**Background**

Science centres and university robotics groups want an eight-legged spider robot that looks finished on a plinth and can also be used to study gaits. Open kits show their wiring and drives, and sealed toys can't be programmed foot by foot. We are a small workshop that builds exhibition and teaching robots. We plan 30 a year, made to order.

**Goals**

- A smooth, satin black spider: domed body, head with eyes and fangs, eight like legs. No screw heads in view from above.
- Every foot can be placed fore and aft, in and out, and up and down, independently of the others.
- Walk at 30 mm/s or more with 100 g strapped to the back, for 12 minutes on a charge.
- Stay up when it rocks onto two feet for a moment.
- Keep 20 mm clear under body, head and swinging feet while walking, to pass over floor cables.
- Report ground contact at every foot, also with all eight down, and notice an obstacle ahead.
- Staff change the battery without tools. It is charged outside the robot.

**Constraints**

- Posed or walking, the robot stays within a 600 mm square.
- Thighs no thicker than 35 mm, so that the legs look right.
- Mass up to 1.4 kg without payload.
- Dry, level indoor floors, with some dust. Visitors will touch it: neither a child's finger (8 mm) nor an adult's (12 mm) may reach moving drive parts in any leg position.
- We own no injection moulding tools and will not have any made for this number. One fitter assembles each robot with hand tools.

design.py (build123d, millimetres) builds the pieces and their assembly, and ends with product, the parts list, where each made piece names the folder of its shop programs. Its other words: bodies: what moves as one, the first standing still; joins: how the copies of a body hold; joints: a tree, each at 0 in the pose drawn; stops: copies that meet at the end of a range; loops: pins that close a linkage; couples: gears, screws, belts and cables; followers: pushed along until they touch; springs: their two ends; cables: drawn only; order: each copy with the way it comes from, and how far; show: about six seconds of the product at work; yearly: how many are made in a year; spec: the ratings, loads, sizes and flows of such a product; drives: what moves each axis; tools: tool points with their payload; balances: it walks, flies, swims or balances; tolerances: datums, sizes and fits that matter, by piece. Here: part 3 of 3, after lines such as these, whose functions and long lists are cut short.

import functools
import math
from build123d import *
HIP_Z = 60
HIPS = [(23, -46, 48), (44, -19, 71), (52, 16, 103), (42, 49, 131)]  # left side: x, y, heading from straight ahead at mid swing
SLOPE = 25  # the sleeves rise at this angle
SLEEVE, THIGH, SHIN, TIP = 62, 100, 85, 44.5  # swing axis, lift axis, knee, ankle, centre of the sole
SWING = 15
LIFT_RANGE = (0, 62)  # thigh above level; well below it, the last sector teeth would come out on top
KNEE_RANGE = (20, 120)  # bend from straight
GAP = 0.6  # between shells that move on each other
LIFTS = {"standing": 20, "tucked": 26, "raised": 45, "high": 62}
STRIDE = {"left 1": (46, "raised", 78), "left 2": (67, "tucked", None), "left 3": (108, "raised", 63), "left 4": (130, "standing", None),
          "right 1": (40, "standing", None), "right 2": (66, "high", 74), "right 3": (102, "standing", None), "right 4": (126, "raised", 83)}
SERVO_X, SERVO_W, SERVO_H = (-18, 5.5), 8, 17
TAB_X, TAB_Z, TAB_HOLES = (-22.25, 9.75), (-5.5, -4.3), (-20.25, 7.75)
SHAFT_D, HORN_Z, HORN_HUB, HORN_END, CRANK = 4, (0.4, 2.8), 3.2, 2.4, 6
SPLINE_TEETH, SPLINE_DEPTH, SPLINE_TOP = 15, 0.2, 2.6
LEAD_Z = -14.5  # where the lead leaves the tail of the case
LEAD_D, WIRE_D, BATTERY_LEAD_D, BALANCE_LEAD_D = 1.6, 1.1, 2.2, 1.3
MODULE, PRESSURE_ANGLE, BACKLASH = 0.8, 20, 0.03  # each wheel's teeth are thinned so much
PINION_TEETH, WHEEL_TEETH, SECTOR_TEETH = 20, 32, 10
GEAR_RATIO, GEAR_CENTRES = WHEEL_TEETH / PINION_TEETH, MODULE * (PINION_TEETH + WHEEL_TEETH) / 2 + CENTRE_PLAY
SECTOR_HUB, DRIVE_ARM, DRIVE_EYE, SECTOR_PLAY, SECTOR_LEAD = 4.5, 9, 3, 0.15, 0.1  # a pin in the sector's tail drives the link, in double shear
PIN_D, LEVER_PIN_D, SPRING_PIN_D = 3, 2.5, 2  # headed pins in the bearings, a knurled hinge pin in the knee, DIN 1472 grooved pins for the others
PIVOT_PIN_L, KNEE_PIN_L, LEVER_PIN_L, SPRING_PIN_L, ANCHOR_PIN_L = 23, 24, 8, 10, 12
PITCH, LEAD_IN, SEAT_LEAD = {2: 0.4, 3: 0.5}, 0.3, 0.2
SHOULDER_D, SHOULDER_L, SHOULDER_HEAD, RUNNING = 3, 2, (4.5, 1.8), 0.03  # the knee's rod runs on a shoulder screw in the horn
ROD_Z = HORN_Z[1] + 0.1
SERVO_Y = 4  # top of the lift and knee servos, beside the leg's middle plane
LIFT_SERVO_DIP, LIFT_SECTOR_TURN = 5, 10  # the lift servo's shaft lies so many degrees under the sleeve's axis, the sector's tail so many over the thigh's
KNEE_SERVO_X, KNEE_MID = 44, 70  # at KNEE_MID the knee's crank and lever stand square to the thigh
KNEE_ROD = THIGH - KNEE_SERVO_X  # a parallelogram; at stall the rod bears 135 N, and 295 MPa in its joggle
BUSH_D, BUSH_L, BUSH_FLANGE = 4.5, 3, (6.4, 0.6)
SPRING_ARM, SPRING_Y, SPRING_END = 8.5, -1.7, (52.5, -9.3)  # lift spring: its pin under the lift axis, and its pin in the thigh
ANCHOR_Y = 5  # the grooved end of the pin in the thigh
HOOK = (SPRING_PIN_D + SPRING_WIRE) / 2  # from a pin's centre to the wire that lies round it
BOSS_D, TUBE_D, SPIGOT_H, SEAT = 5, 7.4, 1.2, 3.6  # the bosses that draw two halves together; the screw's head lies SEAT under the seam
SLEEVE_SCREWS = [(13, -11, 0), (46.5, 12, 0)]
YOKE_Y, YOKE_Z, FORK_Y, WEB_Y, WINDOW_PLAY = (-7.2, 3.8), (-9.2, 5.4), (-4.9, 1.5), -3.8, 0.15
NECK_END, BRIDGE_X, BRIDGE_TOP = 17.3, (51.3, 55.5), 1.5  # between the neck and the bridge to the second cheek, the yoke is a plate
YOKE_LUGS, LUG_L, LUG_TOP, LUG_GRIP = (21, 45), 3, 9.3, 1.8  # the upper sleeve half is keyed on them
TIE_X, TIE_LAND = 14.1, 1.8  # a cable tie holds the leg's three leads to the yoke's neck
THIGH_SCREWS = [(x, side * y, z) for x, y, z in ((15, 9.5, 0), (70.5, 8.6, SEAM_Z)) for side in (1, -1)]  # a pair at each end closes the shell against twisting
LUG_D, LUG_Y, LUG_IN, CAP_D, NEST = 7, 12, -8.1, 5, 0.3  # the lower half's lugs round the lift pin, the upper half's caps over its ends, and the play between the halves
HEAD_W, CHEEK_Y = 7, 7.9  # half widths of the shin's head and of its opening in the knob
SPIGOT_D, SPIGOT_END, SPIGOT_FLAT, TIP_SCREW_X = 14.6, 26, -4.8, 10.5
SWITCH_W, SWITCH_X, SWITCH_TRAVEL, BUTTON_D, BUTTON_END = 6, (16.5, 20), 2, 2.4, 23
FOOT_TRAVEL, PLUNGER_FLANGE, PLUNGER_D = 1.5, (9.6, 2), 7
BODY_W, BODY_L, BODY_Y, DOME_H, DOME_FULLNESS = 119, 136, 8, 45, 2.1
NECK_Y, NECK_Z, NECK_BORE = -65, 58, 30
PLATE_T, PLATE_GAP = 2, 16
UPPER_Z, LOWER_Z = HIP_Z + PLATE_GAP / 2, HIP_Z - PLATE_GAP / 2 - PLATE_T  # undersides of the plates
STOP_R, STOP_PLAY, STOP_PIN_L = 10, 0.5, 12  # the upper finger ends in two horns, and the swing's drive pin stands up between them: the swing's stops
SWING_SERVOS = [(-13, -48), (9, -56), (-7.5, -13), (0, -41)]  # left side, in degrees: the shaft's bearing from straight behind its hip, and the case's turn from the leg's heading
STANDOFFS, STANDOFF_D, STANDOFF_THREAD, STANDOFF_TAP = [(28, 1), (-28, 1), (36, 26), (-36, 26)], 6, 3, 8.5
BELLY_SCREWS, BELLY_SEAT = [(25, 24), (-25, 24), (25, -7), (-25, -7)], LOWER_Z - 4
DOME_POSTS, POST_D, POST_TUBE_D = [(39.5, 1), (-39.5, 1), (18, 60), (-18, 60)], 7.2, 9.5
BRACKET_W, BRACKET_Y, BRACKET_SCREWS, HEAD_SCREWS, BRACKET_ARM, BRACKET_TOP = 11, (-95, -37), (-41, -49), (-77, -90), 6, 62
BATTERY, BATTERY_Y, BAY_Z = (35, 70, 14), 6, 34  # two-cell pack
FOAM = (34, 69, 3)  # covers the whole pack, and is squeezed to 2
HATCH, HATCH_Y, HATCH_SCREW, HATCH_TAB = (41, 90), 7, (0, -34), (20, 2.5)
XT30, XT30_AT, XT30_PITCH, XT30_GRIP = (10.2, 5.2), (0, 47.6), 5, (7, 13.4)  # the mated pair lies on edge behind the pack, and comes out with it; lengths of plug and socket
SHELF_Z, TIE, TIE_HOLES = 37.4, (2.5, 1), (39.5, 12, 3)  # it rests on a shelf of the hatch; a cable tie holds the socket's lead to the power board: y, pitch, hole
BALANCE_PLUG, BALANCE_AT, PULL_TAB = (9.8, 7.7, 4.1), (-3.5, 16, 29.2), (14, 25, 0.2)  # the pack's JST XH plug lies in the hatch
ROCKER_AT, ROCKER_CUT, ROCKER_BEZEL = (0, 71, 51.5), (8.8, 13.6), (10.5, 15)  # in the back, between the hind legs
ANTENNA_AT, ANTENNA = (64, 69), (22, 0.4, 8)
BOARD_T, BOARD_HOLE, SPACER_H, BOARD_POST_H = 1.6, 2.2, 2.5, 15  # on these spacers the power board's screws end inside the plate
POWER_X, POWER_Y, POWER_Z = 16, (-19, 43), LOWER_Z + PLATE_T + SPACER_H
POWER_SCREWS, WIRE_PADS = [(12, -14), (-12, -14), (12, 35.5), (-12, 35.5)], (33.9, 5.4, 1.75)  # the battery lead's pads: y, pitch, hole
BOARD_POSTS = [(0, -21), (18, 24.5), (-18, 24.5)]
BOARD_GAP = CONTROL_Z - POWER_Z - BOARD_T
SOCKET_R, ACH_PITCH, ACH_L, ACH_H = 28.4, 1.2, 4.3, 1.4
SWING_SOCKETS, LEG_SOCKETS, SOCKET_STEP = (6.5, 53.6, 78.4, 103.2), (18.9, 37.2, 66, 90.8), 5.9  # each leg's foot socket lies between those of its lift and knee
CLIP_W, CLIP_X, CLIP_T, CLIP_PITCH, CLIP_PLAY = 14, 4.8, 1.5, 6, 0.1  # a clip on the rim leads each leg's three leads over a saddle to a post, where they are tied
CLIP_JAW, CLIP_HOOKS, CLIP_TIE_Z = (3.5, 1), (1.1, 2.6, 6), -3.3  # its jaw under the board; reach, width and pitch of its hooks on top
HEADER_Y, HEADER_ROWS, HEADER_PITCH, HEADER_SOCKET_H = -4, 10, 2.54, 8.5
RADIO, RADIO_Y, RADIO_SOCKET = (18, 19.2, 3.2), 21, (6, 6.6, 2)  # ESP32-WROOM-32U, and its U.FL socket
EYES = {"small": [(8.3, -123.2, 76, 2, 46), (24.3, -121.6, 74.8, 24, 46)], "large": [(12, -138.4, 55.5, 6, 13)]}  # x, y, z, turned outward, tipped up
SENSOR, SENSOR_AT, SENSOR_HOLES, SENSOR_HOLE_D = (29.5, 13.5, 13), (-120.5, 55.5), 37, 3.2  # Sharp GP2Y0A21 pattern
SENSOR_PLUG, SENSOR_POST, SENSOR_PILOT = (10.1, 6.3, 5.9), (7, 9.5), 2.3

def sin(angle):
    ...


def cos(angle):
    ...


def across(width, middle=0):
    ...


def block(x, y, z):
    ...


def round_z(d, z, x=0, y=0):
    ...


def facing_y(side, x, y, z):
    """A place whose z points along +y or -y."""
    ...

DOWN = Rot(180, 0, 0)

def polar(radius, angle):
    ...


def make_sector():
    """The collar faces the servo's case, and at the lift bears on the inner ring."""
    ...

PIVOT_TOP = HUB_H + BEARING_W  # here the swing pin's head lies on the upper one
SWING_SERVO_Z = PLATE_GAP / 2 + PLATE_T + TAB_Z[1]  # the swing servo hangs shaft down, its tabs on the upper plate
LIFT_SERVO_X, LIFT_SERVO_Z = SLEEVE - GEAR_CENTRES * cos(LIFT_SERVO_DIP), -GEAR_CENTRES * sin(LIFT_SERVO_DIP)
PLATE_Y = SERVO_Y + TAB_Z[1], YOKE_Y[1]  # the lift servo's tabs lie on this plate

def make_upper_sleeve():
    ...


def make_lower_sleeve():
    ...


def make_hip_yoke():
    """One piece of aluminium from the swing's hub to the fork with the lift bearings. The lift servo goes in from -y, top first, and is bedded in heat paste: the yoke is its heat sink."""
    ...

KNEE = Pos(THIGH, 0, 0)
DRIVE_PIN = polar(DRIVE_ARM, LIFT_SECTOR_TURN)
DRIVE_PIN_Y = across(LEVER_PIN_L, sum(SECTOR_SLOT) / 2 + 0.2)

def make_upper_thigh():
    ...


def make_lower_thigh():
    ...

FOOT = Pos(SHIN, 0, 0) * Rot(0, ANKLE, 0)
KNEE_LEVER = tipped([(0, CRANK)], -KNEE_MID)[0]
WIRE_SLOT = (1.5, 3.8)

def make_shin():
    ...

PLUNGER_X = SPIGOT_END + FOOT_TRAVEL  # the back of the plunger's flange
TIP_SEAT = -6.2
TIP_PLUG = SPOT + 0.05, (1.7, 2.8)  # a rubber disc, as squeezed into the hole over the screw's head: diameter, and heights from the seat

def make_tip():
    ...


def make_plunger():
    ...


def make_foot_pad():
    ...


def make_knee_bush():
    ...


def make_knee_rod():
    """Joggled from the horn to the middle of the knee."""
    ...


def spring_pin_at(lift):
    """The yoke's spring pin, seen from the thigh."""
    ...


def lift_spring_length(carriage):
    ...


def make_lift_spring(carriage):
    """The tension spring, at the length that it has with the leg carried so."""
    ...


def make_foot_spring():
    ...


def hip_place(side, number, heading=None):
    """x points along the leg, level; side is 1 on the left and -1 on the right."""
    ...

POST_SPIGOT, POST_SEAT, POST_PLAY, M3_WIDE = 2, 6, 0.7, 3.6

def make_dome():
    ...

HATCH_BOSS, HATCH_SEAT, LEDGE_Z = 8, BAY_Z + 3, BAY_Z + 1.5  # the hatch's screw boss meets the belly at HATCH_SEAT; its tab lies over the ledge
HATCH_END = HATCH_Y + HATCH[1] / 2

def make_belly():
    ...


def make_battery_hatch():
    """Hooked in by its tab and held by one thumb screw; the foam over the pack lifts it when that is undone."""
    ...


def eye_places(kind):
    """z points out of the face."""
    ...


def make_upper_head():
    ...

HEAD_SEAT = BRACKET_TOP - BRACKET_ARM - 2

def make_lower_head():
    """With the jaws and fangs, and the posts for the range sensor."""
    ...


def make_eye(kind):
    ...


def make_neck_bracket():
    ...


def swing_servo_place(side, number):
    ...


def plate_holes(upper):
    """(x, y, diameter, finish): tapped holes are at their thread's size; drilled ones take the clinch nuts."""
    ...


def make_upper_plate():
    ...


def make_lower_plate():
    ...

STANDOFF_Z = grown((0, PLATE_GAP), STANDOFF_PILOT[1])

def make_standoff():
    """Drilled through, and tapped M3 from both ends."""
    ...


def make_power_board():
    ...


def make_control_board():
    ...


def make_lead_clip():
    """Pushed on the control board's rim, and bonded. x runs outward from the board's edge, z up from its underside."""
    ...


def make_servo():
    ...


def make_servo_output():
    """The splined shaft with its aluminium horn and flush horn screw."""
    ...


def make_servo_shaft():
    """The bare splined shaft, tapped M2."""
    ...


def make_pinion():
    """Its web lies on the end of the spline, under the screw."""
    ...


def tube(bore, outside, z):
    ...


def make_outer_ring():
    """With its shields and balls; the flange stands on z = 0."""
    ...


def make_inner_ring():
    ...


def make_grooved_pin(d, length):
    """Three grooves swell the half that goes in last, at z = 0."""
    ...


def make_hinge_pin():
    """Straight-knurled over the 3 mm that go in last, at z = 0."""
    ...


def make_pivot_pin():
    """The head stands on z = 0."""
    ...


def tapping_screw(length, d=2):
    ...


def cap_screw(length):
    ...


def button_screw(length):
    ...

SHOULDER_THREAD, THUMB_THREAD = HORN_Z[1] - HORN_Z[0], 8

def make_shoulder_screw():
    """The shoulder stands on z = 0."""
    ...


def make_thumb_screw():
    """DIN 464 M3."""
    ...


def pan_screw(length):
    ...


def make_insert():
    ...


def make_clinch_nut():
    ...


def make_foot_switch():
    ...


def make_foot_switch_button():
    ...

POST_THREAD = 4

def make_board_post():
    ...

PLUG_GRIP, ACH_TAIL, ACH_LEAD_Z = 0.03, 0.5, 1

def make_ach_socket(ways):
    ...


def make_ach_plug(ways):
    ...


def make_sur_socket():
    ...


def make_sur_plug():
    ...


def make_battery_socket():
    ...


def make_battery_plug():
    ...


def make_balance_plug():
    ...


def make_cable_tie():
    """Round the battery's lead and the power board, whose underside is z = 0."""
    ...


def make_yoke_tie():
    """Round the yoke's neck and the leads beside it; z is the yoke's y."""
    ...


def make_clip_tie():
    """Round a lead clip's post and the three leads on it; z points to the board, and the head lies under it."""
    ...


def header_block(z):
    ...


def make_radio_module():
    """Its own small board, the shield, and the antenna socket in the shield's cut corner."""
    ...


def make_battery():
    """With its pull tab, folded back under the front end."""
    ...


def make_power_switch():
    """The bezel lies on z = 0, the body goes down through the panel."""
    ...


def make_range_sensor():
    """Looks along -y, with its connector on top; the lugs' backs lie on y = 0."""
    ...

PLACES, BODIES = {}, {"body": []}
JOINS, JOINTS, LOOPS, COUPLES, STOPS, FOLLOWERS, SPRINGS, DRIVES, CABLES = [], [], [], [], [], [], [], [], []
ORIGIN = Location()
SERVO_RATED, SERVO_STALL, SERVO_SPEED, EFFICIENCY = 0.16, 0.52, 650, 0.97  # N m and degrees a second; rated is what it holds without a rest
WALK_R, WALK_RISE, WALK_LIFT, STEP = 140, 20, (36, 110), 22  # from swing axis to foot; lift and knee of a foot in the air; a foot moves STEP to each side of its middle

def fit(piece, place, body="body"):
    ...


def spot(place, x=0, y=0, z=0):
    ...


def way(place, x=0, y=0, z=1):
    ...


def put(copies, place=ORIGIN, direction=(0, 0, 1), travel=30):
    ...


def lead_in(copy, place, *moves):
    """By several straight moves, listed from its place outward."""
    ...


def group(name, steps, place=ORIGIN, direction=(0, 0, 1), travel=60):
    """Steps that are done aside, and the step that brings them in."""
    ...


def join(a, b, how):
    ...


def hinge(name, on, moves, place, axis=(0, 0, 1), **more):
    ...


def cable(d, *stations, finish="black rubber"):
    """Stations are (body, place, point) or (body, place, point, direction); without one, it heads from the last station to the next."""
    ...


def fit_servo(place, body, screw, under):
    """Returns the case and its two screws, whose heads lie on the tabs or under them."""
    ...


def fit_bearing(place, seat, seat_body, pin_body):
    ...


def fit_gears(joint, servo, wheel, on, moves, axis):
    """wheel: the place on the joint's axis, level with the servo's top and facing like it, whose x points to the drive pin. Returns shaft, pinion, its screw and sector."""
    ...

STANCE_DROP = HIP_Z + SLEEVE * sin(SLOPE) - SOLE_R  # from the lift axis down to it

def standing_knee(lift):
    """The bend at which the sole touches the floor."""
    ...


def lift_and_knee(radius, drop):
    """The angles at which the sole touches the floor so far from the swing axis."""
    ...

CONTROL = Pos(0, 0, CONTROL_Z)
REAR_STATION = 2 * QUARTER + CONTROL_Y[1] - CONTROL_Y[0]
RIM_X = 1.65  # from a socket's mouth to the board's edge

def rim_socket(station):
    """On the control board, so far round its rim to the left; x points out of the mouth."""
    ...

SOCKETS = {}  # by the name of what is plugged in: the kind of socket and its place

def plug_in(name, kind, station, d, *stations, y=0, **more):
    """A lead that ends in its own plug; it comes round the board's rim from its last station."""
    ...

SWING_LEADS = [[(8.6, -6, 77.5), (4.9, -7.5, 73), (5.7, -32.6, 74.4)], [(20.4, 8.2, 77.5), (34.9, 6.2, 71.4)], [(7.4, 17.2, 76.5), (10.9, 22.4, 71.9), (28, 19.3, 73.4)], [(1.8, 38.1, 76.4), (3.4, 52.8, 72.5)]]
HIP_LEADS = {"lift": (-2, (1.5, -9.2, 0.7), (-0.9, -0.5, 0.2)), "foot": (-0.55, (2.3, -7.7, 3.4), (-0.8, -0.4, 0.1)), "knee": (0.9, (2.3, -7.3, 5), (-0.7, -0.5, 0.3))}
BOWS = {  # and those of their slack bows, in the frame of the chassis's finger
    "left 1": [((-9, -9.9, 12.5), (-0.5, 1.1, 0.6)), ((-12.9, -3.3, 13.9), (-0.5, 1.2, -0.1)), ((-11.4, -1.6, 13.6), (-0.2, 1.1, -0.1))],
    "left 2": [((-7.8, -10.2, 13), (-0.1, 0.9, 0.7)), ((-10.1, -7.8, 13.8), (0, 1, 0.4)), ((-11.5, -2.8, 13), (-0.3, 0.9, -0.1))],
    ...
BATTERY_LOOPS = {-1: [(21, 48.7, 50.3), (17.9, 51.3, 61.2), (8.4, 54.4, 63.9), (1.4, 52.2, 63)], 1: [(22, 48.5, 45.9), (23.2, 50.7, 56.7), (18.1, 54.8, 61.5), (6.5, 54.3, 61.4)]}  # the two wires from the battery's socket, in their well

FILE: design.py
class Leg:
    def __init__(self, name):
        self.name, self.side, self.number = name, 1 if name.startswith("left") else -1, int(name[-1]) - 1
        self.heading, self.carriage, bend = STRIDE[name]
        self.lift = LIFTS[self.carriage]
        self.stands, self.bend = bend is None, bend or standing_knee(self.lift)
        self.chassis, self.hip = hip_place(self.side, self.number), hip_place(self.side, self.number, self.heading)
        self.sleeve = self.hip * Rot(0, -SLOPE, 0)
        self.thigh = self.sleeve * Pos(SLEEVE, 0, 0) * Rot(0, SLOPE - self.lift, 0)
        self.shin = self.thigh * KNEE * Rot(0, self.bend, 0)
        self.tip = self.shin * FOOT
        self.swing_servo = swing_servo_place(self.side, self.number)
        self.lift_servo, self.knee_servo = self.sleeve * facing_y(1, LIFT_SERVO_X, SERVO_Y, LIFT_SERVO_Z), self.thigh * facing_y(-1, KNEE_SERVO_X, -SERVO_Y, 0)
        self.hip_body, self.thigh_body, self.shin_body, self.foot_body = (f"{name} {link}" for link in ("hip", "thigh", "shin", "foot"))

    def swing_to(self, angle):
        """The swing joint's value at so many degrees forward of the middle."""
        return round(self.heading - HIPS[self.number][2] + angle, 2)

    def pose(self, angle, lift, bend):
        return {f"{self.name} swing": self.swing_to(angle), f"{self.name} lift": round(lift - self.lift, 2), f"{self.name} knee": round(bend - self.bend, 2)}

    def planted(self, forward):
        """The pose with the foot on the floor, so far ahead of its middle."""
        mid = HIPS[self.number][2]
        aside, ahead = WALK_R * sin(mid), WALK_R * cos(mid) + forward
        return self.pose(mid - math.degrees(math.atan2(aside, ahead)), *lift_and_knee(math.hypot(aside, ahead), STANCE_DROP + WALK_RISE))

    def build(self, lower_plate, upper_plate):
        n, sleeve, thigh, shin, tip = self.name, self.sleeve, self.thigh, self.shin, self.tip
        on_hip, on_thigh, on_shin, on_foot = self.hip_body, self.thigh_body, self.shin_body, self.foot_body
        hinge(f"{n} swing", "body", on_hip, self.hip, (0, 0, -self.side), range=[self.swing_to(-SWING), self.swing_to(SWING)])
        hinge(f"{n} lift", on_hip, on_thigh, thigh, (0, -1, 0), range=[v - self.lift for v in LIFT_RANGE])
        hinge(f"{n} knee", on_thigh, on_shin, shin, (0, 1, 0), range=[round(v - self.bend, 2) for v in KNEE_RANGE])
        for part, x in (("foot", PLUNGER_X), ("button", SWITCH_X[1])):  # the button could go 0.5 further than the plunger pushes it
            JOINTS.append({"name": f"{n} {part}", "type": "slide", "on": on_shin, "moves": f"{n} {part}", "at": spot(tip, x), "axis": way(tip, -1, 0, 0), "range": [0, FOOT_TRAVEL]})

        upper_sleeve, lower_sleeve, yoke = (fit(piece, sleeve, on_hip) for piece in ("Upper sleeve", "Lower sleeve", "Hip yoke"))
        upper_thigh, lower_thigh = (fit(piece, thigh, on_thigh) for piece in ("Upper thigh", "Lower thigh"))
        shank, toe = fit("Shin", shin, on_shin), fit("Tip", tip, on_shin)
        sleeve_screws = [fit("Shell screw", sleeve * Pos(x, y, z - SEAT) * DOWN, on_hip) for x, y, z in SLEEVE_SCREWS]
        thigh_screws = [fit("Shell screw", thigh * Pos(x, y, z - SEAT) * DOWN, on_thigh) for x, y, z in THIGH_SCREWS]

        # swing
        swing_case, self.swing_screws = fit_servo(self.swing_servo, "body", "Swing servo screw, thread lock", True)
        swing_shaft, self.swing_pinion, self.swing_pinion_screw, swing_sector = fit_gears(f"{n} swing", self.swing_servo, self.hip * Pos(0, 0, SWING_SERVO_Z) * DOWN, "body", on_hip, [0, 0, -self.side])
        self.swing_unit = swing = [swing_case, swing_shaft]
        self.lower_bearing = fit_bearing(self.chassis * Pos(0, 0, -PLATE_GAP / 2), lower_plate, "body", on_hip)
        self.upper_bearing = fit_bearing(self.chassis * Pos(0, 0, PLATE_GAP / 2) * DOWN, upper_plate, "body", on_hip)
        swing_pin = fit("Pivot pin", self.hip * Pos(0, 0, PIVOT_TOP), on_hip)
        swing_drive_pin = fit("Swing drive pin", self.hip * Pos(DRIVE_ARM, 0, PLATE_GAP / 2 + PLATE_T - STOP_PIN_L), on_hip)  # driven from below; its plain end stands between the horns
        join(yoke, lower_sleeve, "clamp")
        yoke_tie = fit("Yoke tie", sleeve * facing_y(1, TIE_X, 0, 0) * Rot(0, 0, -90), on_hip)
        self.rim = rim_socket(self.side * LEG_SOCKETS[self.number]) * Pos(RIM_X, 0, -BOARD_T)
        self.clip, self.clip_tie = fit("Lead clip", self.rim), fit("Clip tie", self.rim * Pos(0, 0, CLIP_TIE_Z) * Rot(0, -90, 0) * Rot(0, 0, self.side * 90))
        join(yoke_tie, yoke, "tie")
        join(self.clip_tie, self.clip, "tie")

        # lift
        lift_case, lift_screws = fit_servo(self.lift_servo, on_hip, "Lift servo screw, thread lock", True)
        lift_shaft, lift_pinion, lift_pinion_screw, lift_sector = fit_gears(f"{n} lift", self.lift_servo, thigh * Rot(0, -LIFT_SECTOR_TURN, 0) * facing_y(1, 0, SERVO_Y, 0), on_hip, on_thigh, way(thigh, 0, -1, 0))
        lift = [lift_case, lift_shaft]
        lift_pin = fit("Pivot pin", thigh * facing_y(-1, 0, LUG_Y - PIVOT_PIN_L, 0), on_thigh)
        bearings = [fit_bearing(sleeve * facing_y(side, SLEEVE, y, 0), yoke, on_hip, on_thigh) for side, y in zip((-1, 1), YOKE_Y)]
        lift_drive_pin = fit("Drive pin", thigh * facing_y(-1, DRIVE_PIN[0], DRIVE_PIN_Y[1], DRIVE_PIN[1]), on_thigh)
        yoke_pin = fit("Spring pin", sleeve * facing_y(1, SLEEVE, SPRING_Y - SPRING_PIN_L / 2, -SPRING_ARM), on_hip)
        thigh_pin = fit("Anchor pin", thigh * facing_y(-1, SPRING_END[0], ANCHOR_Y, SPRING_END[1]), on_thigh)
        start = spring_pin_at(self.lift)
        along = thigh * Pos(start[0], SPRING_Y, start[1]) * Rot(0, 90 - math.degrees(math.atan2(SPRING_END[1] - start[1], SPRING_END[0] - start[0])), 0) * Pos(0, 0, -HOOK)
        spring = fit(f"Lift spring, {self.carriage}", along, on_thigh)
        SPRINGS.append({"copy": spring, "from": [on_hip, spot(along)], "to": [on_thigh, spot(along, z=lift_spring_length(self.carriage))]})

        # knee
        horn = self.knee_servo * Rot(0, 0, 90 + KNEE_MID - self.bend)
        knee_rod_place = self.knee_servo * Pos(*polar(CRANK, 90 + KNEE_MID - self.bend), ROD_Z)
        knee_case, knee_screws = fit_servo(self.knee_servo, on_thigh, "Tab screw", False)
        knee = [knee_case, fit("Servo output", horn, f"{n} knee horn")]
        knee_rod, crank_screw = fit("Knee rod", knee_rod_place, f"{n} knee rod"), fit("Crank screw, thread lock", horn * Pos(CRANK, 0, HORN_Z[1]), f"{n} knee horn")
        hinge(f"{n} knee horn", on_thigh, f"{n} knee horn", self.knee_servo)
        hinge(f"{n} knee rod", f"{n} knee horn", f"{n} knee rod", knee_rod_place)
        LOOPS.append({"between": [f"{n} knee rod", on_shin], "at": spot(knee_rod_place, KNEE_ROD), "axis": way(knee_rod_place)})
        knee_pin = fit("Knee pin", thigh * facing_y(1, THIGH, -KNEE_PIN_L / 2, 0), on_thigh)
        bushes = [fit("Knee bush", shin * facing_y(side, 0, side * HEAD_W, 0), on_shin) for side in (-1, 1)]
        shin_pin = fit("Knee lever pin", shin * facing_y(1, KNEE_LEVER[0], -HEAD_W, KNEE_LEVER[1]), on_shin)
        for a, b in (*((pin, lower_thigh) for pin in (knee_pin, lift_drive_pin, thigh_pin)), (yoke_pin, yoke), (swing_drive_pin, yoke), (shin_pin, shank), *((bush, shank) for bush in bushes),
                     (swing_drive_pin, swing_sector), (lift_drive_pin, lift_sector)):
            join(a, b, "press")

        # foot
        down = tip * Rot(0, 90, 0)
        switch = fit("Foot switch", down, on_shin), fit("Foot switch button", down, f"{n} button")
        plunger, pad = fit("Plunger", down, on_foot), fit("Foot pad", down, on_foot)
        foot_spring = fit("Foot spring", down * Pos(0, 0, SWITCH_X[1]), on_shin)
        tip_screw, tip_plug = (fit(piece, tip * Pos(TIP_SCREW_X, 0, TIP_SEAT) * DOWN, on_shin) for piece in ("Tab screw", "Tip plug"))
        join(tip_plug, toe, "press")
        join(pad, plunger, "snap")
        SPRINGS.append({"copy": foot_spring, "from": [on_shin, spot(tip, SWITCH_X[1])], "to": [on_foot, spot(tip, PLUNGER_X)]})
        FOLLOWERS.append({"joint": f"{n} button", "between": [switch[1], plunger], "toward": -1})
        STOPS.extend({"joint": f"{n} foot", "at": at, "between": [plunger, other]} for at, other in ((0, toe), (FOOT_TRAVEL, shank)))

        for joint, servo, ratio in (("swing", swing, GEAR_RATIO), ("lift", lift, GEAR_RATIO), ("knee", knee, 1)):
            DRIVES.append({"joint": f"{n} {joint}", "by": servo, "rated": round(SERVO_RATED * ratio * EFFICIENCY, 2), "peak": round(SERVO_STALL * ratio * EFFICIENCY, 2), "speed": round(SERVO_SPEED / ratio), "brake": False})

        left, right, under, out = (0, 1, 0), (0, -1, 0), (0, 0, -1), (1, 0, 0)
        yoke_steps = [put(yoke), put(bearings[0], sleeve, right), put(bearings[1], sleeve, left), put(swing_sector, self.hip, (-1, 0, 0)), put(swing_drive_pin, direction=under),
                      put(lift, sleeve, right), put(lift_screws, sleeve, right), put(spring, along), put(yoke_pin, sleeve, right)]
        shin_steps = [put(shank), put(bushes[0], shin, right), put(bushes[1], shin, left), put(knee_rod, knee_rod_place, (-1, 0, 0), 15), put(shin_pin, shin, right),
                      put(switch, tip, out), put(foot_spring, tip, out), *group(f"{n} tip", [put(toe), put(plunger, tip, (-1, 0, 0), 50), put(pad, tip, out)], tip, out), put(tip_screw, tip, under), put(tip_plug, tip, under)]
        shin_in = [{"group": f"{n} shin", "steps": shin_steps}, lead_in(f"@{n} shin", thigh, (4.6, 0, -6.6), (7.4, 0, 0), (4.3, 0, 1.6), (0, 1.2, 0), (60, 0, 0))]  # the rod is fed through the neck, and the head follows under the hood
        # the thigh is pinned at its lowest, the spring is drawn over its anchor, and the pinion goes on last, with the servo at its middle
        leg_steps = [put(lower_thigh), put(thigh_pin, thigh, left), put(lift_sector, thigh), put(lift_drive_pin, thigh, left), *group(f"{n} yoke", yoke_steps, thigh), put(lift_pin, thigh, right),
                     put(lift_pinion, sleeve, left), put(lift_pinion_screw, sleeve, left), *shin_in, put(knee_pin, thigh, right),
                     put(knee, thigh), put(knee_screws, thigh, right), put(crank_screw, thigh, right), lead_in(upper_thigh, thigh, (0, 0, 0.4), (1, 0, 2.8), (15, 0, 30)), put(thigh_screws, thigh, under),
                     {"put": [yoke_tie], "in_place": "tied"}]
        into_mesh = self.chassis * Rot(0, 0, self.side * SWING_SERVOS[self.number][0])
        self.steps = [*group(f"{n} leg", leg_steps, into_mesh, out, 40), put(swing_pin), {"put": [upper_sleeve], "path": [[round(3 * v, 4) for v in way(sleeve)], [0, 0, 40]]},
                      put(lower_sleeve, sleeve, under), put(sleeve_screws, sleeve, under)]
        self.wire()

    def wire(self):
        """Each servo and the foot switch has its own lead and plug, which passes every way in the leg. Between the yoke's tie and the clip's, each hangs in a bow that takes up the swing."""
        hip, sleeve, thigh, shin, tip = ((self.hip_body, self.hip), (self.hip_body, self.sleeve), (self.thigh_body, self.thigh), (self.shin_body, self.shin), (self.shin_body, self.tip))
        midway = (self.hip_body, self.thigh * Rot(0, (self.lift - SLOPE) / 2, 0))
        back, wire_y, tail, side = (-1, 0, 0), sum(WIRE_SLOT) / 2, (SERVO_X[0], 0, LEAD_Z), self.side

        def along_yoke(d, y):
            """Over the lift pin, which keeps it from the spring, and over the servo."""
            z = LIFT_SERVO_Z + (SERVO_W + d) / 2 + 0.1
            return [(*midway, (0, y, z + GAP)), (*sleeve, (BRIDGE_X[0] + 2, y, z), back), (*sleeve, (YOKE_LUGS[1] - 3, y, z), back), (*sleeve, (24, y - 3.4, z), (-1, -0.1, -0.05))]

        def to_socket(use, kind, d, *stations):
            k, (tie_z, *by_hub) = list(HIP_LEADS).index(use), HIP_LEADS[use]
            SOCKETS[f"{self.name} {use}"] = kind, (socket := rim_socket(side * LEG_SOCKETS[self.number] + (k - 1) * SOCKET_STEP))
            r, y = CLIP_X + LEAD_D - d / 2 + CLIP_PLAY, (k - 1) * CLIP_PITCH
            cable(d, *stations, (*sleeve, (TIE_X, WEB_Y - d / 2 - 0.05, tie_z), back), (*hip, *by_hub), ("body", self.chassis, *BOWS[self.name][k]),
                  ("body", self.rim, (r, y, CLIP_TIE_Z), (0, 0, 1)), ("body", self.rim, (r * cos(45), 1.07 * y, CLIP_TIE_Z + r * sin(45)), (-1, y / 30, 1)), ("body", socket, (ACH_TAIL, 0, ACH_LEAD_Z), back))

        plug_in(f"{self.name} swing", "Servo", side * SWING_SOCKETS[self.number], LEAD_D, ("body", self.swing_servo, tail, back), *(("body", ORIGIN, (side * x, y, z)) for x, y, z in SWING_LEADS[self.number]))
        to_socket("lift", "Servo", LEAD_D, (self.hip_body, self.lift_servo, tail, back), (*sleeve, (18.7, -7.5, -1.9), (-1, 2, 0)))
        to_socket("knee", "Servo", LEAD_D, (self.thigh_body, self.knee_servo, tail, back), (*thigh, (21, 8, 0.3), (-1, -1.4, 0.1)), (*thigh, (17.4, 2.6, 1)), (*thigh, (10.5, -0.9, 2.1)), *along_yoke(LEAD_D, -1.2))
        over_pin = [(self.shin_body, self.shin * Rot(0, -self.bend * k / 2, 0), (0, wire_y, 3.8), back) for k in range(3)]
        to_socket("foot", "Switch", WIRE_D, (*tip, (SWITCH_X[0], 0, 2), back), (*tip, (4, 0, 2.2)), (*shin, (SHIN - 10, 0.5, 1.5)), (*shin, (20, wire_y, 3.4), back), *over_pin,
                  (*thigh, (THIGH - 11, wire_y + 0.3, 3.6)), (*thigh, (71, 2.5, 1.5)), (*thigh, (55, 3.5, 5.6)), (*thigh, (25, 0.5, 5.4)), (*thigh, (12, -2.8, 3.2)), *along_yoke(WIRE_D, -2.7))


LEGS = [Leg(name) for name in STRIDE]


def build_robot():
    """Fits everything, and returns the order of assembly."""
    under, front, rear = (0, 0, -1), (0, -1, 0), (0, 1, 0)
    lower_plate, upper_plate = fit("Lower plate", Pos(0, 0, LOWER_Z)), fit("Upper plate", Pos(0, 0, UPPER_Z))
    for leg in LEGS:
        leg.build(lower_plate, upper_plate)
    standoffs = [fit("Standoff", Pos(x, y, LOWER_Z + PLATE_T)) for x, y in STANDOFFS]
    belly_nuts = [fit("Clinch nut", Pos(x, y, LOWER_Z + PLATE_T)) for x, y in BELLY_SCREWS]
    bracket_nuts = [fit("Clinch nut", Pos(0, y, LOWER_Z) * DOWN) for y in BRACKET_SCREWS]
    for nut in belly_nuts + bracket_nuts:
        join(nut, lower_plate, "press")
    lower_screws = [fit("Chassis screw, thread lock", Pos(x, y, LOWER_Z) * DOWN) for x, y in STANDOFFS]
    upper_screws = [fit("Chassis screw, thread lock", Pos(x, y, UPPER_Z + PLATE_T)) for x, y in STANDOFFS] + [fit("Bracket screw, thread lock", Pos(0, y, UPPER_Z + PLATE_T)) for y in BRACKET_SCREWS]
    bracket, foam = fit("Neck bracket", ORIGIN), fit("Battery foam", Pos(0, BATTERY_Y, BAY_Z + BATTERY[2]))
    join(foam, lower_plate, "glue")

    # the boards
    power_top, radio = Pos(0, 0, POWER_Z + BOARD_T), CONTROL * Pos(0, RADIO_Y, BOARD_T)
    power, control = fit("Power board", Pos(0, 0, POWER_Z)), fit("Control board", CONTROL)
    header, header_socket, tie = fit("Stacking header", power_top * Pos(0, HEADER_Y)), fit("Stacking socket", CONTROL * Pos(0, HEADER_Y)), fit("Cable tie", Pos(0, TIE_HOLES[0], POWER_Z))
    spacers = [fit("Board spacer", Pos(x, y, LOWER_Z + PLATE_T)) for x, y in POWER_SCREWS]
    power_screws = [fit("Power board screw, thread lock", power_top * Pos(x, y)) for x, y in POWER_SCREWS]
    posts = [fit("Board post", Pos(x, y, UPPER_Z + PLATE_T)) for x, y in BOARD_POSTS]
    board_screws = [fit("Control board screw, thread lock", CONTROL * Pos(x, y, BOARD_T)) for x, y in BOARD_POSTS]
    here, pair, plug_z = ("body", ORIGIN), Pos(*XT30_AT, SHELF_Z), SENSOR_AT[1] + SENSOR[2] / 2 + SENSOR_PLUG[2]
    plug_in("range", "Sensor", 0, LEAD_D, (*here, (0, SENSOR_AT[0] + SENSOR_PLUG[1] / 2, plug_z), (0, 0, 1)), (*here, (1.5, -111, 74), (0.25, 1, 0)), (*here, (8, HEAD_SCREWS[1], 69)),
            (*here, (7.8, NECK_Y - 3, 66.5)), (*here, (7.7, -56, 69)), (*here, (3.5, -46.5, 76.5)))
    for pole, finish in ((-1, "red rubber"), (1, "black rubber")):
        pack_end, pin_z, pad_x, on_board = BATTERY_Y + BATTERY[1] / 2, XT30[0] / 2 - pole * XT30_PITCH / 2, pole * WIRE_PADS[1] / 2, POWER_Z + BOARD_T + BATTERY_LEAD_D / 2
        cable(BATTERY_LEAD_D, (*here, (-XT30_GRIP[0] - XT30_AT[1] + pack_end, pack_end, SHELF_Z + pin_z), rear), ("body", pair, (-XT30_GRIP[0], 0, pin_z), (1, 0, 0)), finish=finish)
        # slack enough to draw plug and socket right out of the hatch
        cable(BATTERY_LEAD_D, ("body", pair, (XT30_GRIP[1], 0, pin_z), (1, 0, 0)), *((*here, point) for point in BATTERY_LOOPS[pole]),
              (*here, (pad_x, TIE_HOLES[0] + 2, on_board), front), (*here, (pad_x, WIRE_PADS[0], on_board), front), finish=finish)
        plug_in("rocker", "Switch", REAR_STATION, 1, (*here, (-2.5 * pole, ROCKER_AT[1] - 11, ROCKER_AT[2]), front), (*here, (-2.5 * pole - 1, 56, 56), (0, 0, 1)), (*here, (-pole - 5, 59, 67)),
                (*here, (-0.6 * pole, 56.5, 77)), y=pole * ACH_PITCH / 2, finish=finish)
    cable(BALANCE_LEAD_D, (*here, (-8.5, pack_end, 42.6), rear), (*here, (-8.5, pack_end + 4.7, 37.8), under), (*here, (-8.5, pack_end, 31.9), front),
          (*here, (BALANCE_AT[0], BALANCE_AT[1] + BALANCE_PLUG[1] / 2, BALANCE_AT[2] + BALANCE_PLUG[2] / 2), front))
    cable(WIRE_D, ("body", radio, RADIO_SOCKET, (0, 1, 0.4)), ("body", CONTROL, (4.5, 40, 6.5)), ("body", CONTROL, (3.5, 54, 3.5)), (*here, (3.5, 58.5, 75)), (*here, (3.5, ANTENNA_AT[0] - ANTENNA[1], ANTENNA_AT[1]), rear))
    on_control, plugs = [fit("Radio module", radio)], {}
    for name, (kind, place) in SOCKETS.items():
        on_control.append(fit(f"{kind} socket", place))
        plugs[name] = fit(f"{kind} plug", place)
        join(plugs[name], on_control[-1], "press")  # it also latches
    for part, board in ((header, power), *((p, control) for p in (*on_control, header_socket))):
        join(part, board, "solder")
    join(tie, power, "tie")
    for leg in LEGS:
        join(leg.clip, control, "glue")

    # head
    upper_head, lower_head = fit("Upper head", ORIGIN), fit("Lower head", ORIGIN)
    eyes = [(fit(f"{kind.title()} eye", place), place) for kind in EYES for place in eye_places(kind)]
    sensor = fit("Range sensor", Pos(0, *SENSOR_AT))
    sensor_screws = [fit("Sensor screw", facing_y(-1, x, SENSOR_AT[0] - 1.5, SENSOR_AT[1])) for x in across(SENSOR_HOLES)]
    head_inserts = [fit("Insert", Pos(0, y, BRACKET_TOP) * DOWN) for y in HEAD_SCREWS]
    head_screws = [fit("Head screw, thread lock", Pos(0, y, HEAD_SEAT) * DOWN) for y in HEAD_SCREWS]

    # body shells
    belly, dome, hatch = fit("Belly", ORIGIN), fit("Dome", ORIGIN), fit("Battery hatch", ORIGIN)
    battery, balance_plug = fit("Battery", Pos(0, BATTERY_Y, BAY_Z)), fit("Balance plug", Pos(*BALANCE_AT))
    battery_plug, battery_socket = fit("Battery plug", pair), fit("Battery socket", pair)
    rocker, antenna = fit("Power switch", facing_y(1, *ROCKER_AT) * Rot(0, 0, 90)), fit("Antenna", Pos(0, *ANTENNA_AT))
    dome_inserts = [fit("Insert", Pos(x, y, HIP_Z - POST_SPIGOT) * DOWN) for x, y in DOME_POSTS]
    belly_inserts = [fit("Insert", Pos(*HATCH_SCREW, HATCH_SEAT) * DOWN)]
    dome_screws = [fit("Body screw, thread lock", Pos(x, y, HIP_Z - POST_SEAT) * DOWN) for x, y in DOME_POSTS]
    belly_screws = [fit("Body screw, thread lock", Pos(x, y, BELLY_SEAT) * DOWN) for x, y in BELLY_SCREWS]
    hatch_screw = fit("Thumb screw", Pos(*HATCH_SCREW, BAY_Z) * DOWN)
    for parts, host, how in ((head_inserts, upper_head, "press"), (dome_inserts, dome, "press"), (belly_inserts, belly, "press"), ([e for e, _ in eyes], upper_head, "glue"), ([antenna], belly, "glue"), ([rocker], belly, "snap"),
                             ([battery_plug], battery_socket, "press"), ([battery_socket, balance_plug], hatch, "rests")):
        for part in parts:
            join(part, host, how)  # the inserts are pressed in hot, and hold by their knurls

    range_plug, rocker_plug = (plugs.pop(name) for name in ("range", "rocker"))
    upper_steps = [put(upper_plate), *(put(leg.upper_bearing, direction=under) for leg in LEGS), *(put(leg.swing_unit) for leg in LEGS), put([s for leg in LEGS for s in leg.swing_screws]),
                   put([leg.swing_pinion for leg in LEGS], direction=under), put([leg.swing_pinion_screw for leg in LEGS], direction=under), put(posts)]
    hatch_in = {"put": [hatch], "turn": {"at": [0, HATCH_END, BAY_Z], "axis": [1, 0, 0], "angle": 6}, "path": [[0, -3.2, -0.3], [0, 0, -30]]}
    return [put(lower_plate), put(belly_nuts), put(bracket_nuts, direction=under), *(put(leg.lower_bearing) for leg in LEGS), put(standoffs), put(lower_screws, direction=under), put(bracket), put(spacers),
            *group("power board", [put(power), put(header), {"put": [tie], "in_place": "tied"}]), put(power_screws),
            *group("swing servos", upper_steps), put(upper_screws), put(foam, direction=under),
            *(step for leg in LEGS for step in leg.steps),
            *group("control board", [put(control), put(on_control), put(header_socket, direction=under), *(put(leg.clip, leg.rim, (1, 0, 0), 10) for leg in LEGS)]), put(board_screws),
            put(plugs.values(), travel=10), {"put": [leg.clip_tie for leg in LEGS], "in_place": "tied"},
            *group("upper head", [put(upper_head), put(head_inserts, direction=under), *(put(eye, place) for eye, place in eyes)], direction=front),
            *group("lower head", [put(lower_head), put(sensor, direction=front, travel=20), put(sensor_screws, direction=front)], direction=under), put(head_screws, direction=under, travel=40),
            *group("belly", [put(belly), put(belly_inserts, direction=under), put(rocker, direction=rear), lead_in(antenna, ORIGIN, (0, -3, 0), (0, 0, 20))], direction=under), put(belly_screws, direction=under, travel=40),
            put(range_plug, direction=front, travel=10), put(rocker_plug, travel=10), *group("dome", [put(dome), put(dome_inserts, direction=under)]), put(dome_screws, direction=under, travel=40),
            put(battery, direction=under), *group("battery plug", [put(battery_socket), put(battery_plug, direction=(-1, 0, 0), travel=10)], direction=under), put(balance_plug, direction=under),
            hatch_in, put(hatch_screw, direction=under)]


def gait():
    """It stands up. Two sets of four legs take turns: one pushes back on the floor while the other is lifted, folded and swung forward. Then it rears its forelegs."""
    def stage(first_lifted, second_lifted, first_forward, seconds):
        move = {}
        for leg in LEGS:
            lifted, forward = (first_lifted, first_forward) if leg.stands else (second_lifted, -first_forward)
            move |= leg.pose(0, *WALK_LIFT) if lifted else leg.planted(forward)
        return {"move": move, "seconds": seconds}

    cycle = [stage(False, False, -STEP, 0.55), stage(True, False, 0, 0.55), stage(False, False, STEP, 0.55), stage(False, True, 0, 0.55)]
    standing, rearing = stage(False, False, 0, 0.5), stage(False, False, 0, 0.9)
    for leg in LEGS[::4]:
        rearing["move"] |= leg.pose(0, LIFTS["high"], KNEE_RANGE[0] + 5)
    return [standing, *cycle, *cycle, standing, rearing, {"move": dict.fromkeys(standing["move"], 0), "seconds": 0.8}]


ORDER = build_robot()


def copies(piece, shape):
    return [place * shape for place in PLACES[piece]]


if __name__ == "__main__":
    assembly = Compound(children=[
        *copies("Lower plate", make_lower_plate()),  # Lower plate
        *copies("Upper plate", make_upper_plate()),  # Upper plate
        *copies("Standoff", make_standoff()),  # Standoff
        *copies("Neck bracket", make_neck_bracket()),  # Neck bracket
        *copies("Lead clip", make_lead_clip()),  # Lead clip
        *copies("Dome", make_dome()),  # Dome
        *copies("Belly", make_belly()),  # Belly
        *copies("Battery hatch", make_battery_hatch()),  # Battery hatch
        *copies("Upper head", make_upper_head()),  # Upper head
        *copies("Lower head", make_lower_head()),  # Lower head
        *copies("Small eye", make_eye("small")),  # Small eye
        *copies("Large eye", make_eye("large")),  # Large eye
        *copies("Upper sleeve", make_upper_sleeve()),  # Upper sleeve
        *copies("Lower sleeve", make_lower_sleeve()),  # Lower sleeve
        *copies("Hip yoke", make_hip_yoke()),  # Hip yoke
        *copies("Upper thigh", make_upper_thigh()),  # Upper thigh
        *copies("Lower thigh", make_lower_thigh()),  # Lower thigh
        *copies("Shin", make_shin()),  # Shin
        *copies("Tip", make_tip()),  # Tip
        *copies("Plunger", make_plunger()),  # Plunger
        *copies("Foot pad", make_foot_pad()),  # Foot pad
        *copies("Tip plug", round_z(*TIP_PLUG)),  # Tip plug
        *copies("Foot spring", make_foot_spring()),  # Foot spring
        *copies("Knee bush", make_knee_bush()),  # Knee bush
        *copies("Sector", make_sector()),  # Sector
        *copies("Knee rod", make_knee_rod()),  # Knee rod
        *copies("Lift spring, standing", make_lift_spring("standing")),  # Lift spring, standing
        *copies("Lift spring, tucked", make_lift_spring("tucked")),  # Lift spring, tucked
        *copies("Lift spring, raised", make_lift_spring("raised")),  # Lift spring, raised
        *copies("Lift spring, high", make_lift_spring("high")),  # Lift spring, high
        *copies("Power board", make_power_board()),  # Power board
        *copies("Control board", make_control_board()),  # Control board
        *copies("Servo", make_servo()),  # Servo
        *copies("Servo output", make_servo_output()),  # Servo output
        *copies("Servo shaft", make_servo_shaft()),  # Servo shaft
        *copies("Pinion", make_pinion()),  # Pinion
        *copies("Bearing outer ring", make_outer_ring()),  # Bearing outer ring
        *copies("Bearing inner ring", make_inner_ring()),  # Bearing inner ring
        *copies("Pivot pin", make_pivot_pin()),  # Pivot pin
        *copies("Knee pin", make_hinge_pin()),  # Knee pin
        *copies("Drive pin", make_grooved_pin(LEVER_PIN_D, LEVER_PIN_L)),  # Drive pin
        *copies("Swing drive pin", make_grooved_pin(LEVER_PIN_D, STOP_PIN_L)),  # Swing drive pin
        *copies("Knee lever pin", make_grooved_pin(LEVER_PIN_D, LEVER_PIN_L)),  # Knee lever pin
        *copies("Spring pin", make_grooved_pin(SPRING_PIN_D, SPRING_PIN_L)),  # Spring pin
        *copies("Anchor pin", make_grooved_pin(SPRING_PIN_D, ANCHOR_PIN_L)),  # Anchor pin
        *copies("Crank screw, thread lock", make_shoulder_screw()),  # Crank screw, thread lock
        *copies("Pinion screw, thread lock", pan_screw(4)),  # Pinion screw, thread lock
        *copies("Lift servo screw, thread lock", pan_screw(4)),  # Lift servo screw, thread lock
        *copies("Tab screw", tapping_screw(6)),  # Tab screw
        *copies("Shell screw", tapping_screw(8)),  # Shell screw
        *copies("Sensor screw", tapping_screw(9.5, 2.9)),  # Sensor screw
        *copies("Swing servo screw, thread lock", pan_screw(4)),  # Swing servo screw, thread lock
        *copies("Control board screw, thread lock", pan_screw(4)),  # Control board screw, thread lock
        *copies("Power board screw, thread lock", pan_screw(6)),  # Power board screw, thread lock
        *copies("Chassis screw, thread lock", button_screw(6)),  # Chassis screw, thread lock
        *copies("Thumb screw", make_thumb_screw()),  # Thumb screw
        *copies("Body screw, thread lock", cap_screw(8)),  # Body screw, thread lock
        *copies("Head screw, thread lock", cap_screw(12)),  # Head screw, thread lock
        *copies("Bracket screw, thread lock", button_screw(25)),  # Bracket screw, thread lock
        *copies("Clinch nut", make_clinch_nut()),  # Clinch nut
        *copies("Insert", make_insert()),  # Insert
        *copies("Board spacer", tube(2.2, 4, (0, SPACER_H))),  # Board spacer
        *copies("Board post", make_board_post()),  # Board post
        *copies("Foot switch", make_foot_switch()),  # Foot switch
        *copies("Foot switch button", make_foot_switch_button()),  # Foot switch button
        *copies("Servo socket", make_ach_socket(3)),  # Servo socket
        *copies("Servo plug", make_ach_plug(3)),  # Servo plug
        *copies("Switch socket", make_ach_socket(2)),  # Switch socket
        *copies("Switch plug", make_ach_plug(2)),  # Switch plug
        *copies("Sensor socket", make_sur_socket()),  # Sensor socket
        *copies("Sensor plug", make_sur_plug()),  # Sensor plug
        *copies("Battery socket", make_battery_socket()),  # Battery socket
        *copies("Battery plug", make_battery_plug()),  # Battery plug
        *copies("Balance plug", make_balance_plug()),  # Balance plug
        *copies("Cable tie", make_cable_tie()),  # Cable tie
        *copies("Yoke tie", make_yoke_tie()),  # Yoke tie
        *copies("Clip tie", make_clip_tie()),  # Clip tie
        *copies("Stacking header", header_block((0, BOARD_GAP - HEADER_SOCKET_H))),  # Stacking header
        *copies("Stacking socket", header_block((-HEADER_SOCKET_H, 0))),  # Stacking socket
        *copies("Radio module", make_radio_module()),  # Radio module
        *copies("Battery", make_battery()),  # Battery

        *copies("Battery foam", block(across(FOAM[0]), across(FOAM[1]), (0, LOWER_Z - BAY_Z - BATTERY[2]))),  # Battery foam
        *copies("Power switch", make_power_switch()),  # Power switch
        *copies("Range sensor", make_range_sensor()),  # Range sensor
        *copies("Antenna", block(across(ANTENNA[0]), (-ANTENNA[1], 0), across(ANTENNA[2]))),  # Antenna
    ])


def made(piece, material, finish, **more):
    return {piece: {"folder": piece.lower().replace(",", "").replace(" ", "_"), "material": material, "finish": finish, **more}}


def thread(male, d, pitch, start, end):
    return {"male": male, "d": d, "pitch": pitch, "from": start, "to": end}


def grooved(d, length):
    return {"bought": f"grooved pin DIN 1472 {d} x {length}", "finish": "steel", "material": "steel", "grams": round(0.00785 * math.pi * d**2 / 4 * length, 2)}


def plate_threads(upper):
    return [thread(False, d, PITCH[d], [x, y, PLATE_T], [x, y, 0]) for x, y, d, finish in plate_holes(upper) if finish == "tap"]


SERVO = "slim metal-gear micro servo 23.5 x 8 x 17, 7.4 V 1 A, 0.52 N m stall, 180 deg travel, coreless motor, 300:1, potentiometer, 4 mm spline"  # the gears take 109 degrees from stop to stop
BEARING = "flanged ball bearing MF83ZZ 3 x 8 x 3"
FOOT_SWITCH = f"detector push switch 6 x 6, 12 V 0.1 A, 0.3 N, {SWITCH_TRAVEL} mm travel, closing at 0.8"
SHELLS = ("Dome", "Belly", "Battery hatch", "Upper head", "Lower head", "Upper sleeve", "Lower sleeve", "Upper thigh", "Lower thigh", "Shin", "Tip")
PIECES = [
    *(made(piece, "PA12", "black paint") for piece in SHELLS),
    *(made(piece, "PA12", "black plastic") for piece in ("Lead clip", "Neck bracket")),
    *(made(piece, "PC", "#2b2b2e plastic") for piece in ("Small eye", "Large eye")),  # a dark grade that passes infrared
    *(made(piece, "acetal (POM)", "black plastic") for piece in ("Plunger", "Knee bush")),
    # all eight lift springs are one part, named for the four lengths at which the stride holds them
    *(made(piece, "spring steel", "blackened steel") for piece in ("Foot spring", *(f"Lift spring, {carriage}" for carriage in LIFTS))),
    *(made(piece, "FR4", "green plastic") for piece in ("Power board", "Control board")),
    made("Upper plate", "aluminium 5052-H32", "black anodised aluminium", threads=plate_threads(True)),
    made("Lower plate", "aluminium 5052-H32", "black anodised aluminium", threads=plate_threads(False)),
    made("Standoff", "aluminium 6061-T6", "aluminium", threads=[thread(False, STANDOFF_THREAD, PITCH[STANDOFF_THREAD], [0, 0, z], [0, 0, z + sign * STANDOFF_TAP]) for z, sign in zip(STANDOFF_Z, (1, -1))]),
    made("Hip yoke", "aluminium 6061-T6", "black anodised aluminium", threads=[thread(False, 2, PITCH[2], *([LIFT_SERVO_X + x, y, LIFT_SERVO_Z] for y in PLATE_Y)) for x in TAB_HOLES]),
    made("Sector", "aluminium 7075-T6", "black anodised aluminium"),
    made("Knee rod", "stainless spring steel 301", "stainless steel"),
    made("Foot pad", "rubber NR", "black rubber"),
]
BOUGHT = {
    "Servo": {"bought": SERVO, "finish": "black anodised aluminium", "material": "aluminium", "grams": 9},
    "Servo output": {"bought": SERVO, "finish": "aluminium", "material": "aluminium", "grams": 1, "threads": [thread(False, 2, 0.4, [CRANK, 0, HORN_Z[1]], [CRANK, 0, HORN_Z[0]])]},
    "Servo shaft": {"bought": SERVO, "finish": "steel", "material": "steel", "grams": 0.5, "threads": [thread(False, 2, 0.4, [0, 0, SPLINE_TOP], [0, 0, SPLINE_TOP - 4.5])]},
    "Pinion": {"bought": f"servo gear, module {MODULE}, {PINION_TEETH} teeth, for a 4 mm spline, hard anodised", "finish": "black anodised aluminium", "material": "aluminium 7075-T6", "grams": 1.5},
    "Bearing outer ring": {"bought": BEARING, "finish": "steel", "material": "bearing steel", "grams": 0.55},
    "Bearing inner ring": {"bought": BEARING, "finish": "steel", "material": "bearing steel", "grams": 0.2},
    "Pivot pin": {"bought": f"headed pin {PIN_D} f7 x {PIVOT_PIN_L}, hardened and ground", "finish": "steel", "material": "steel", "grams": 1.4},
    "Knee pin": {"bought": f"hinge pin {PIN_D} x {KNEE_PIN_L}, ground, knurled at one end", "finish": "blackened steel", "material": "steel", "grams": 1.3},
    "Drive pin": grooved(LEVER_PIN_D, LEVER_PIN_L), "Swing drive pin": grooved(LEVER_PIN_D, STOP_PIN_L), "Knee lever pin": grooved(LEVER_PIN_D, LEVER_PIN_L),
    "Spring pin": grooved(SPRING_PIN_D, SPRING_PIN_L), "Anchor pin": grooved(SPRING_PIN_D, ANCHOR_PIN_L),
    "Tab screw": {"bought": "TAPPING 2x6"}, "Shell screw": {"bought": "TAPPING 2x8"}, "Sensor screw": {"bought": "TAPPING 2.9x9.5"},
    **{f"{use} screw, thread lock": {"bought": f"ISO7045 M2x{length}"} for use, length in (("Pinion", 4), ("Swing servo", 4), ("Lift servo", 4), ("Control board", 4), ("Power board", 6))},
    **{f"{use} screw, thread lock": {"bought": f"ISO4762 M3x{length}"} for use, length in (("Body", 8), ("Head", 12))},
    **{f"{use} screw, thread lock": {"bought": f"ISO7380 M3x{length}"} for use, length in (("Chassis", 6), ("Bracket", 25))},
    "Crank screw, thread lock": {"bought": f"shoulder screw M2x{SHOULDER_THREAD:.1f}, shoulder {SHOULDER_D}x{SHOULDER_L}, hexagon socket", "finish": "steel", "material": "steel", "grams": 0.35,
                                 "threads": [thread(True, 2, 0.4, [0, 0, 0], [0, 0, -SHOULDER_THREAD])]},
    "Thumb screw": {"bought": f"knurled thumb screw DIN464 M3x{THUMB_THREAD}", "finish": "blackened steel", "material": "steel", "grams": 3.6, "threads": [thread(True, 3, 0.5, [0, 0, 0], [0, 0, -THUMB_THREAD])]},
    "Insert": {"bought": "INSERT M3x4"}, "Clinch nut": {"bought": "CLINCH M3"},
    "Board spacer": {"bought": f"nylon spacer 2.2 x 4 x {SPACER_H}", "finish": "white plastic", "material": "PA6", "grams": 0.02},
    "Board post": {"bought": f"hexagon standoff M2 x {BOARD_POST_H}, male and female", "finish": "brass", "material": "brass", "grams": 1.3,
                   "threads": [thread(True, 2, 0.4, [0, 0, 0], [0, 0, -POST_THREAD]), thread(False, 2, 0.4, [0, 0, BOARD_POST_H], [0, 0, BOARD_POST_H - POST_THREAD])]},
    "Foot switch": {"bought": FOOT_SWITCH, "finish": "black plastic", "material": "PA6", "grams": 0.3},
    "Foot switch button": {"bought": FOOT_SWITCH, "finish": "white plastic", "material": "PA6", "grams": 0.03},
    "Tip plug": {"bought": "rubber disc 5 x 1, black", "finish": "black rubber", "material": "rubber NR", "grams": 0.02},
    **{f"{use} {half}": {"bought": f"JST ACH {half}, {ways} ways, 2 A a pin", "finish": "white plastic", "material": "PA6", "grams": round(0.015 * ways, 2)}
       for use, ways in (("Servo", 3), ("Switch", 2)) for half in ("socket", "plug")},
    **{f"Sensor {half}": {"bought": f"JST SUR {half}, side entry, 3 ways, 0.5 A a pin", "finish": "white plastic", "material": "PA6", "grams": 0.03} for half in ("socket", "plug")},
    "Battery socket": {"bought": "XT30U-M cable connector, 15 A lasting, 30 A peak", "finish": "yellow plastic", "material": "PA6", "grams": 1},
    "Battery plug": {"bought": "XT30U-F cable connector, 15 A lasting, 30 A peak", "finish": "yellow plastic", "material": "PA6", "grams": 1},
    "Balance plug": {"bought": "JST XH plug, 3 ways, on the pack's balance lead", "finish": "white plastic", "material": "PA6", "grams": 0.3},
    **{name: {"bought": "cable tie 2.5 x 100", "finish": "black plastic", "material": "PA6", "grams": 0.15} for name in ("Cable tie", "Yoke tie", "Clip tie")},
    "Stacking header": {"bought": f"stacking pin header 2 x {HEADER_ROWS}, 2.54 pitch, 3 A a pin", "finish": "black plastic", "material": "PBT", "grams": 3},
    "Stacking socket": {"bought": f"socket strip 2 x {HEADER_ROWS}, 2.54 pitch, 3 A a pin", "finish": "black plastic", "material": "PBT", "grams": 1.6},
    "Radio module": {"bought": "ESP32-WROOM-32U processor and radio module, 3.3 V 0.24 A", "finish": "steel", "material": "FR4", "grams": 2},
    "Battery": {"bought": "lithium polymer battery 2S 7.4 V 1.0 Ah 25C, with balance lead, pull tab, and a protection board that reads its thermistor", "finish": "dark grey plastic", "material": "PVC", "grams": 62},
    "Battery foam": {"bought": "self-adhesive foam pad {} x {} x {}".format(*FOAM), "finish": "black foam", "material": "foam", "grams": 0.7},
    "Power switch": {"bought": "mini rocker switch KCD11, 3 A", "finish": "black plastic", "material": "PA6", "grams": 2},
    "Range sensor": {"bought": "infrared range sensor GP2Y0A21, 5 V 30 mA", "finish": "black plastic", "material": "ABS", "grams": 3.6},
    "Antenna": {"bought": "self-adhesive flex antenna 2.4 GHz with U.FL lead", "finish": "black plastic", "material": "PET", "grams": 0.5},
}
REAMED = {  # a point on the axis of each seat in nylon
    "Lower thigh": [[x, y, 0] for x in (0, THIGH) for y in (-10, 10)],
    "Shin": [[0, BUSH_L / 2 - HEAD_W, 0]],
}

product = {
    "name": "Eight-legged spider robot",
    "yearly": 30,  # a display and gait-study robot, built to order
    "pieces": {name: data for piece in PIECES for name, data in piece.items()} | BOUGHT,
    "bodies": BODIES,
    "joins": JOINS,
    "joints": JOINTS,
    "loops": LOOPS,
    "couples": COUPLES,
    "stops": STOPS,
    "followers": FOLLOWERS,
    "springs": SPRINGS,
    "drives": DRIVES,
    "balances": True,
    "tools": [{"on": "Dome-1", "at": [0, BODY_Y, HIP_Z + DOME_H], "payload_kg": 0.1}],  # strapped on its back: it has no mount
    # Rails
    #   Battery: two lithium cells, 7.4 V, 25 A; XT30 on a flying lead, 15 A fuse, reverse-polarity and main switch transistors on the power board.
    #     The pack is charged outside the robot, through its XT30 and balance plugs.
    #   Servo rail: 7.4 V, 4 A walking, 24 A peak with all 24 stalled; XT30 30 A peak, eight header pins each way 24 A, sockets 2 A.
    #     A shunt reports its current, and the processor opens the rail's transistor above 12 A for 0.1 s.
    #     Each servo has a resettable fuse of its own (0.5 A hold, 1 A trip), which guards its lead against a short, and a shunt of 0.1 ohm in its return.
    #     Three converters read the 24 shunts 100 times a second. A servo that draws over 0.5 A for 0.5 s, or over its rated 0.31 A for 10 s, is backed off and the robot crouches;
    #     if its current doesn't fall within a second, the rail is opened.
    #   5 V, 2 A: step-down converter on the control board, behind a 1.1 A fuse, for the range sensor and the 3.3 V regulator.
    #   3.3 V, 0.6 A: regulator on the control board, for the processor with its radio, the pulse generators, the converters and the inertial sensor.
    # Drives and sensors: each has its own lead and keyed plug on the control board
    #   Swing, lift and knee servos: driver and potentiometer inside; a pulse output and a current input each; three wires, 1 A at stall.
    #   Foot switches: a processor input each; two wires.
    #   Range sensor: analogue input; three wires through the neck, on a plug of another series than the servos'.
    #   Power switch in the back, which is also the stop: it gates the main transistor and cuts every rail; two wires, and on through the stacking header.
    #   Antenna: coaxial lead to the radio module.
    "cables": CABLES,
    "order": ORDER,
    "show": gait(),
    "tolerances": {piece: {"features": [{"at": at, "size": "H7"} for at in seats]} for piece, seats in REAMED.items()},
    "spec": {"grams": 1100, "volts": 7.4, "watts": 28, "run_hours": 0.2, "use": "indoor",
             "loads": [{"on": "Foot pad-4", "newtons": 6.4, "way": [0, 0, 1]}]},  # half the weight, with payload, on one foot
}
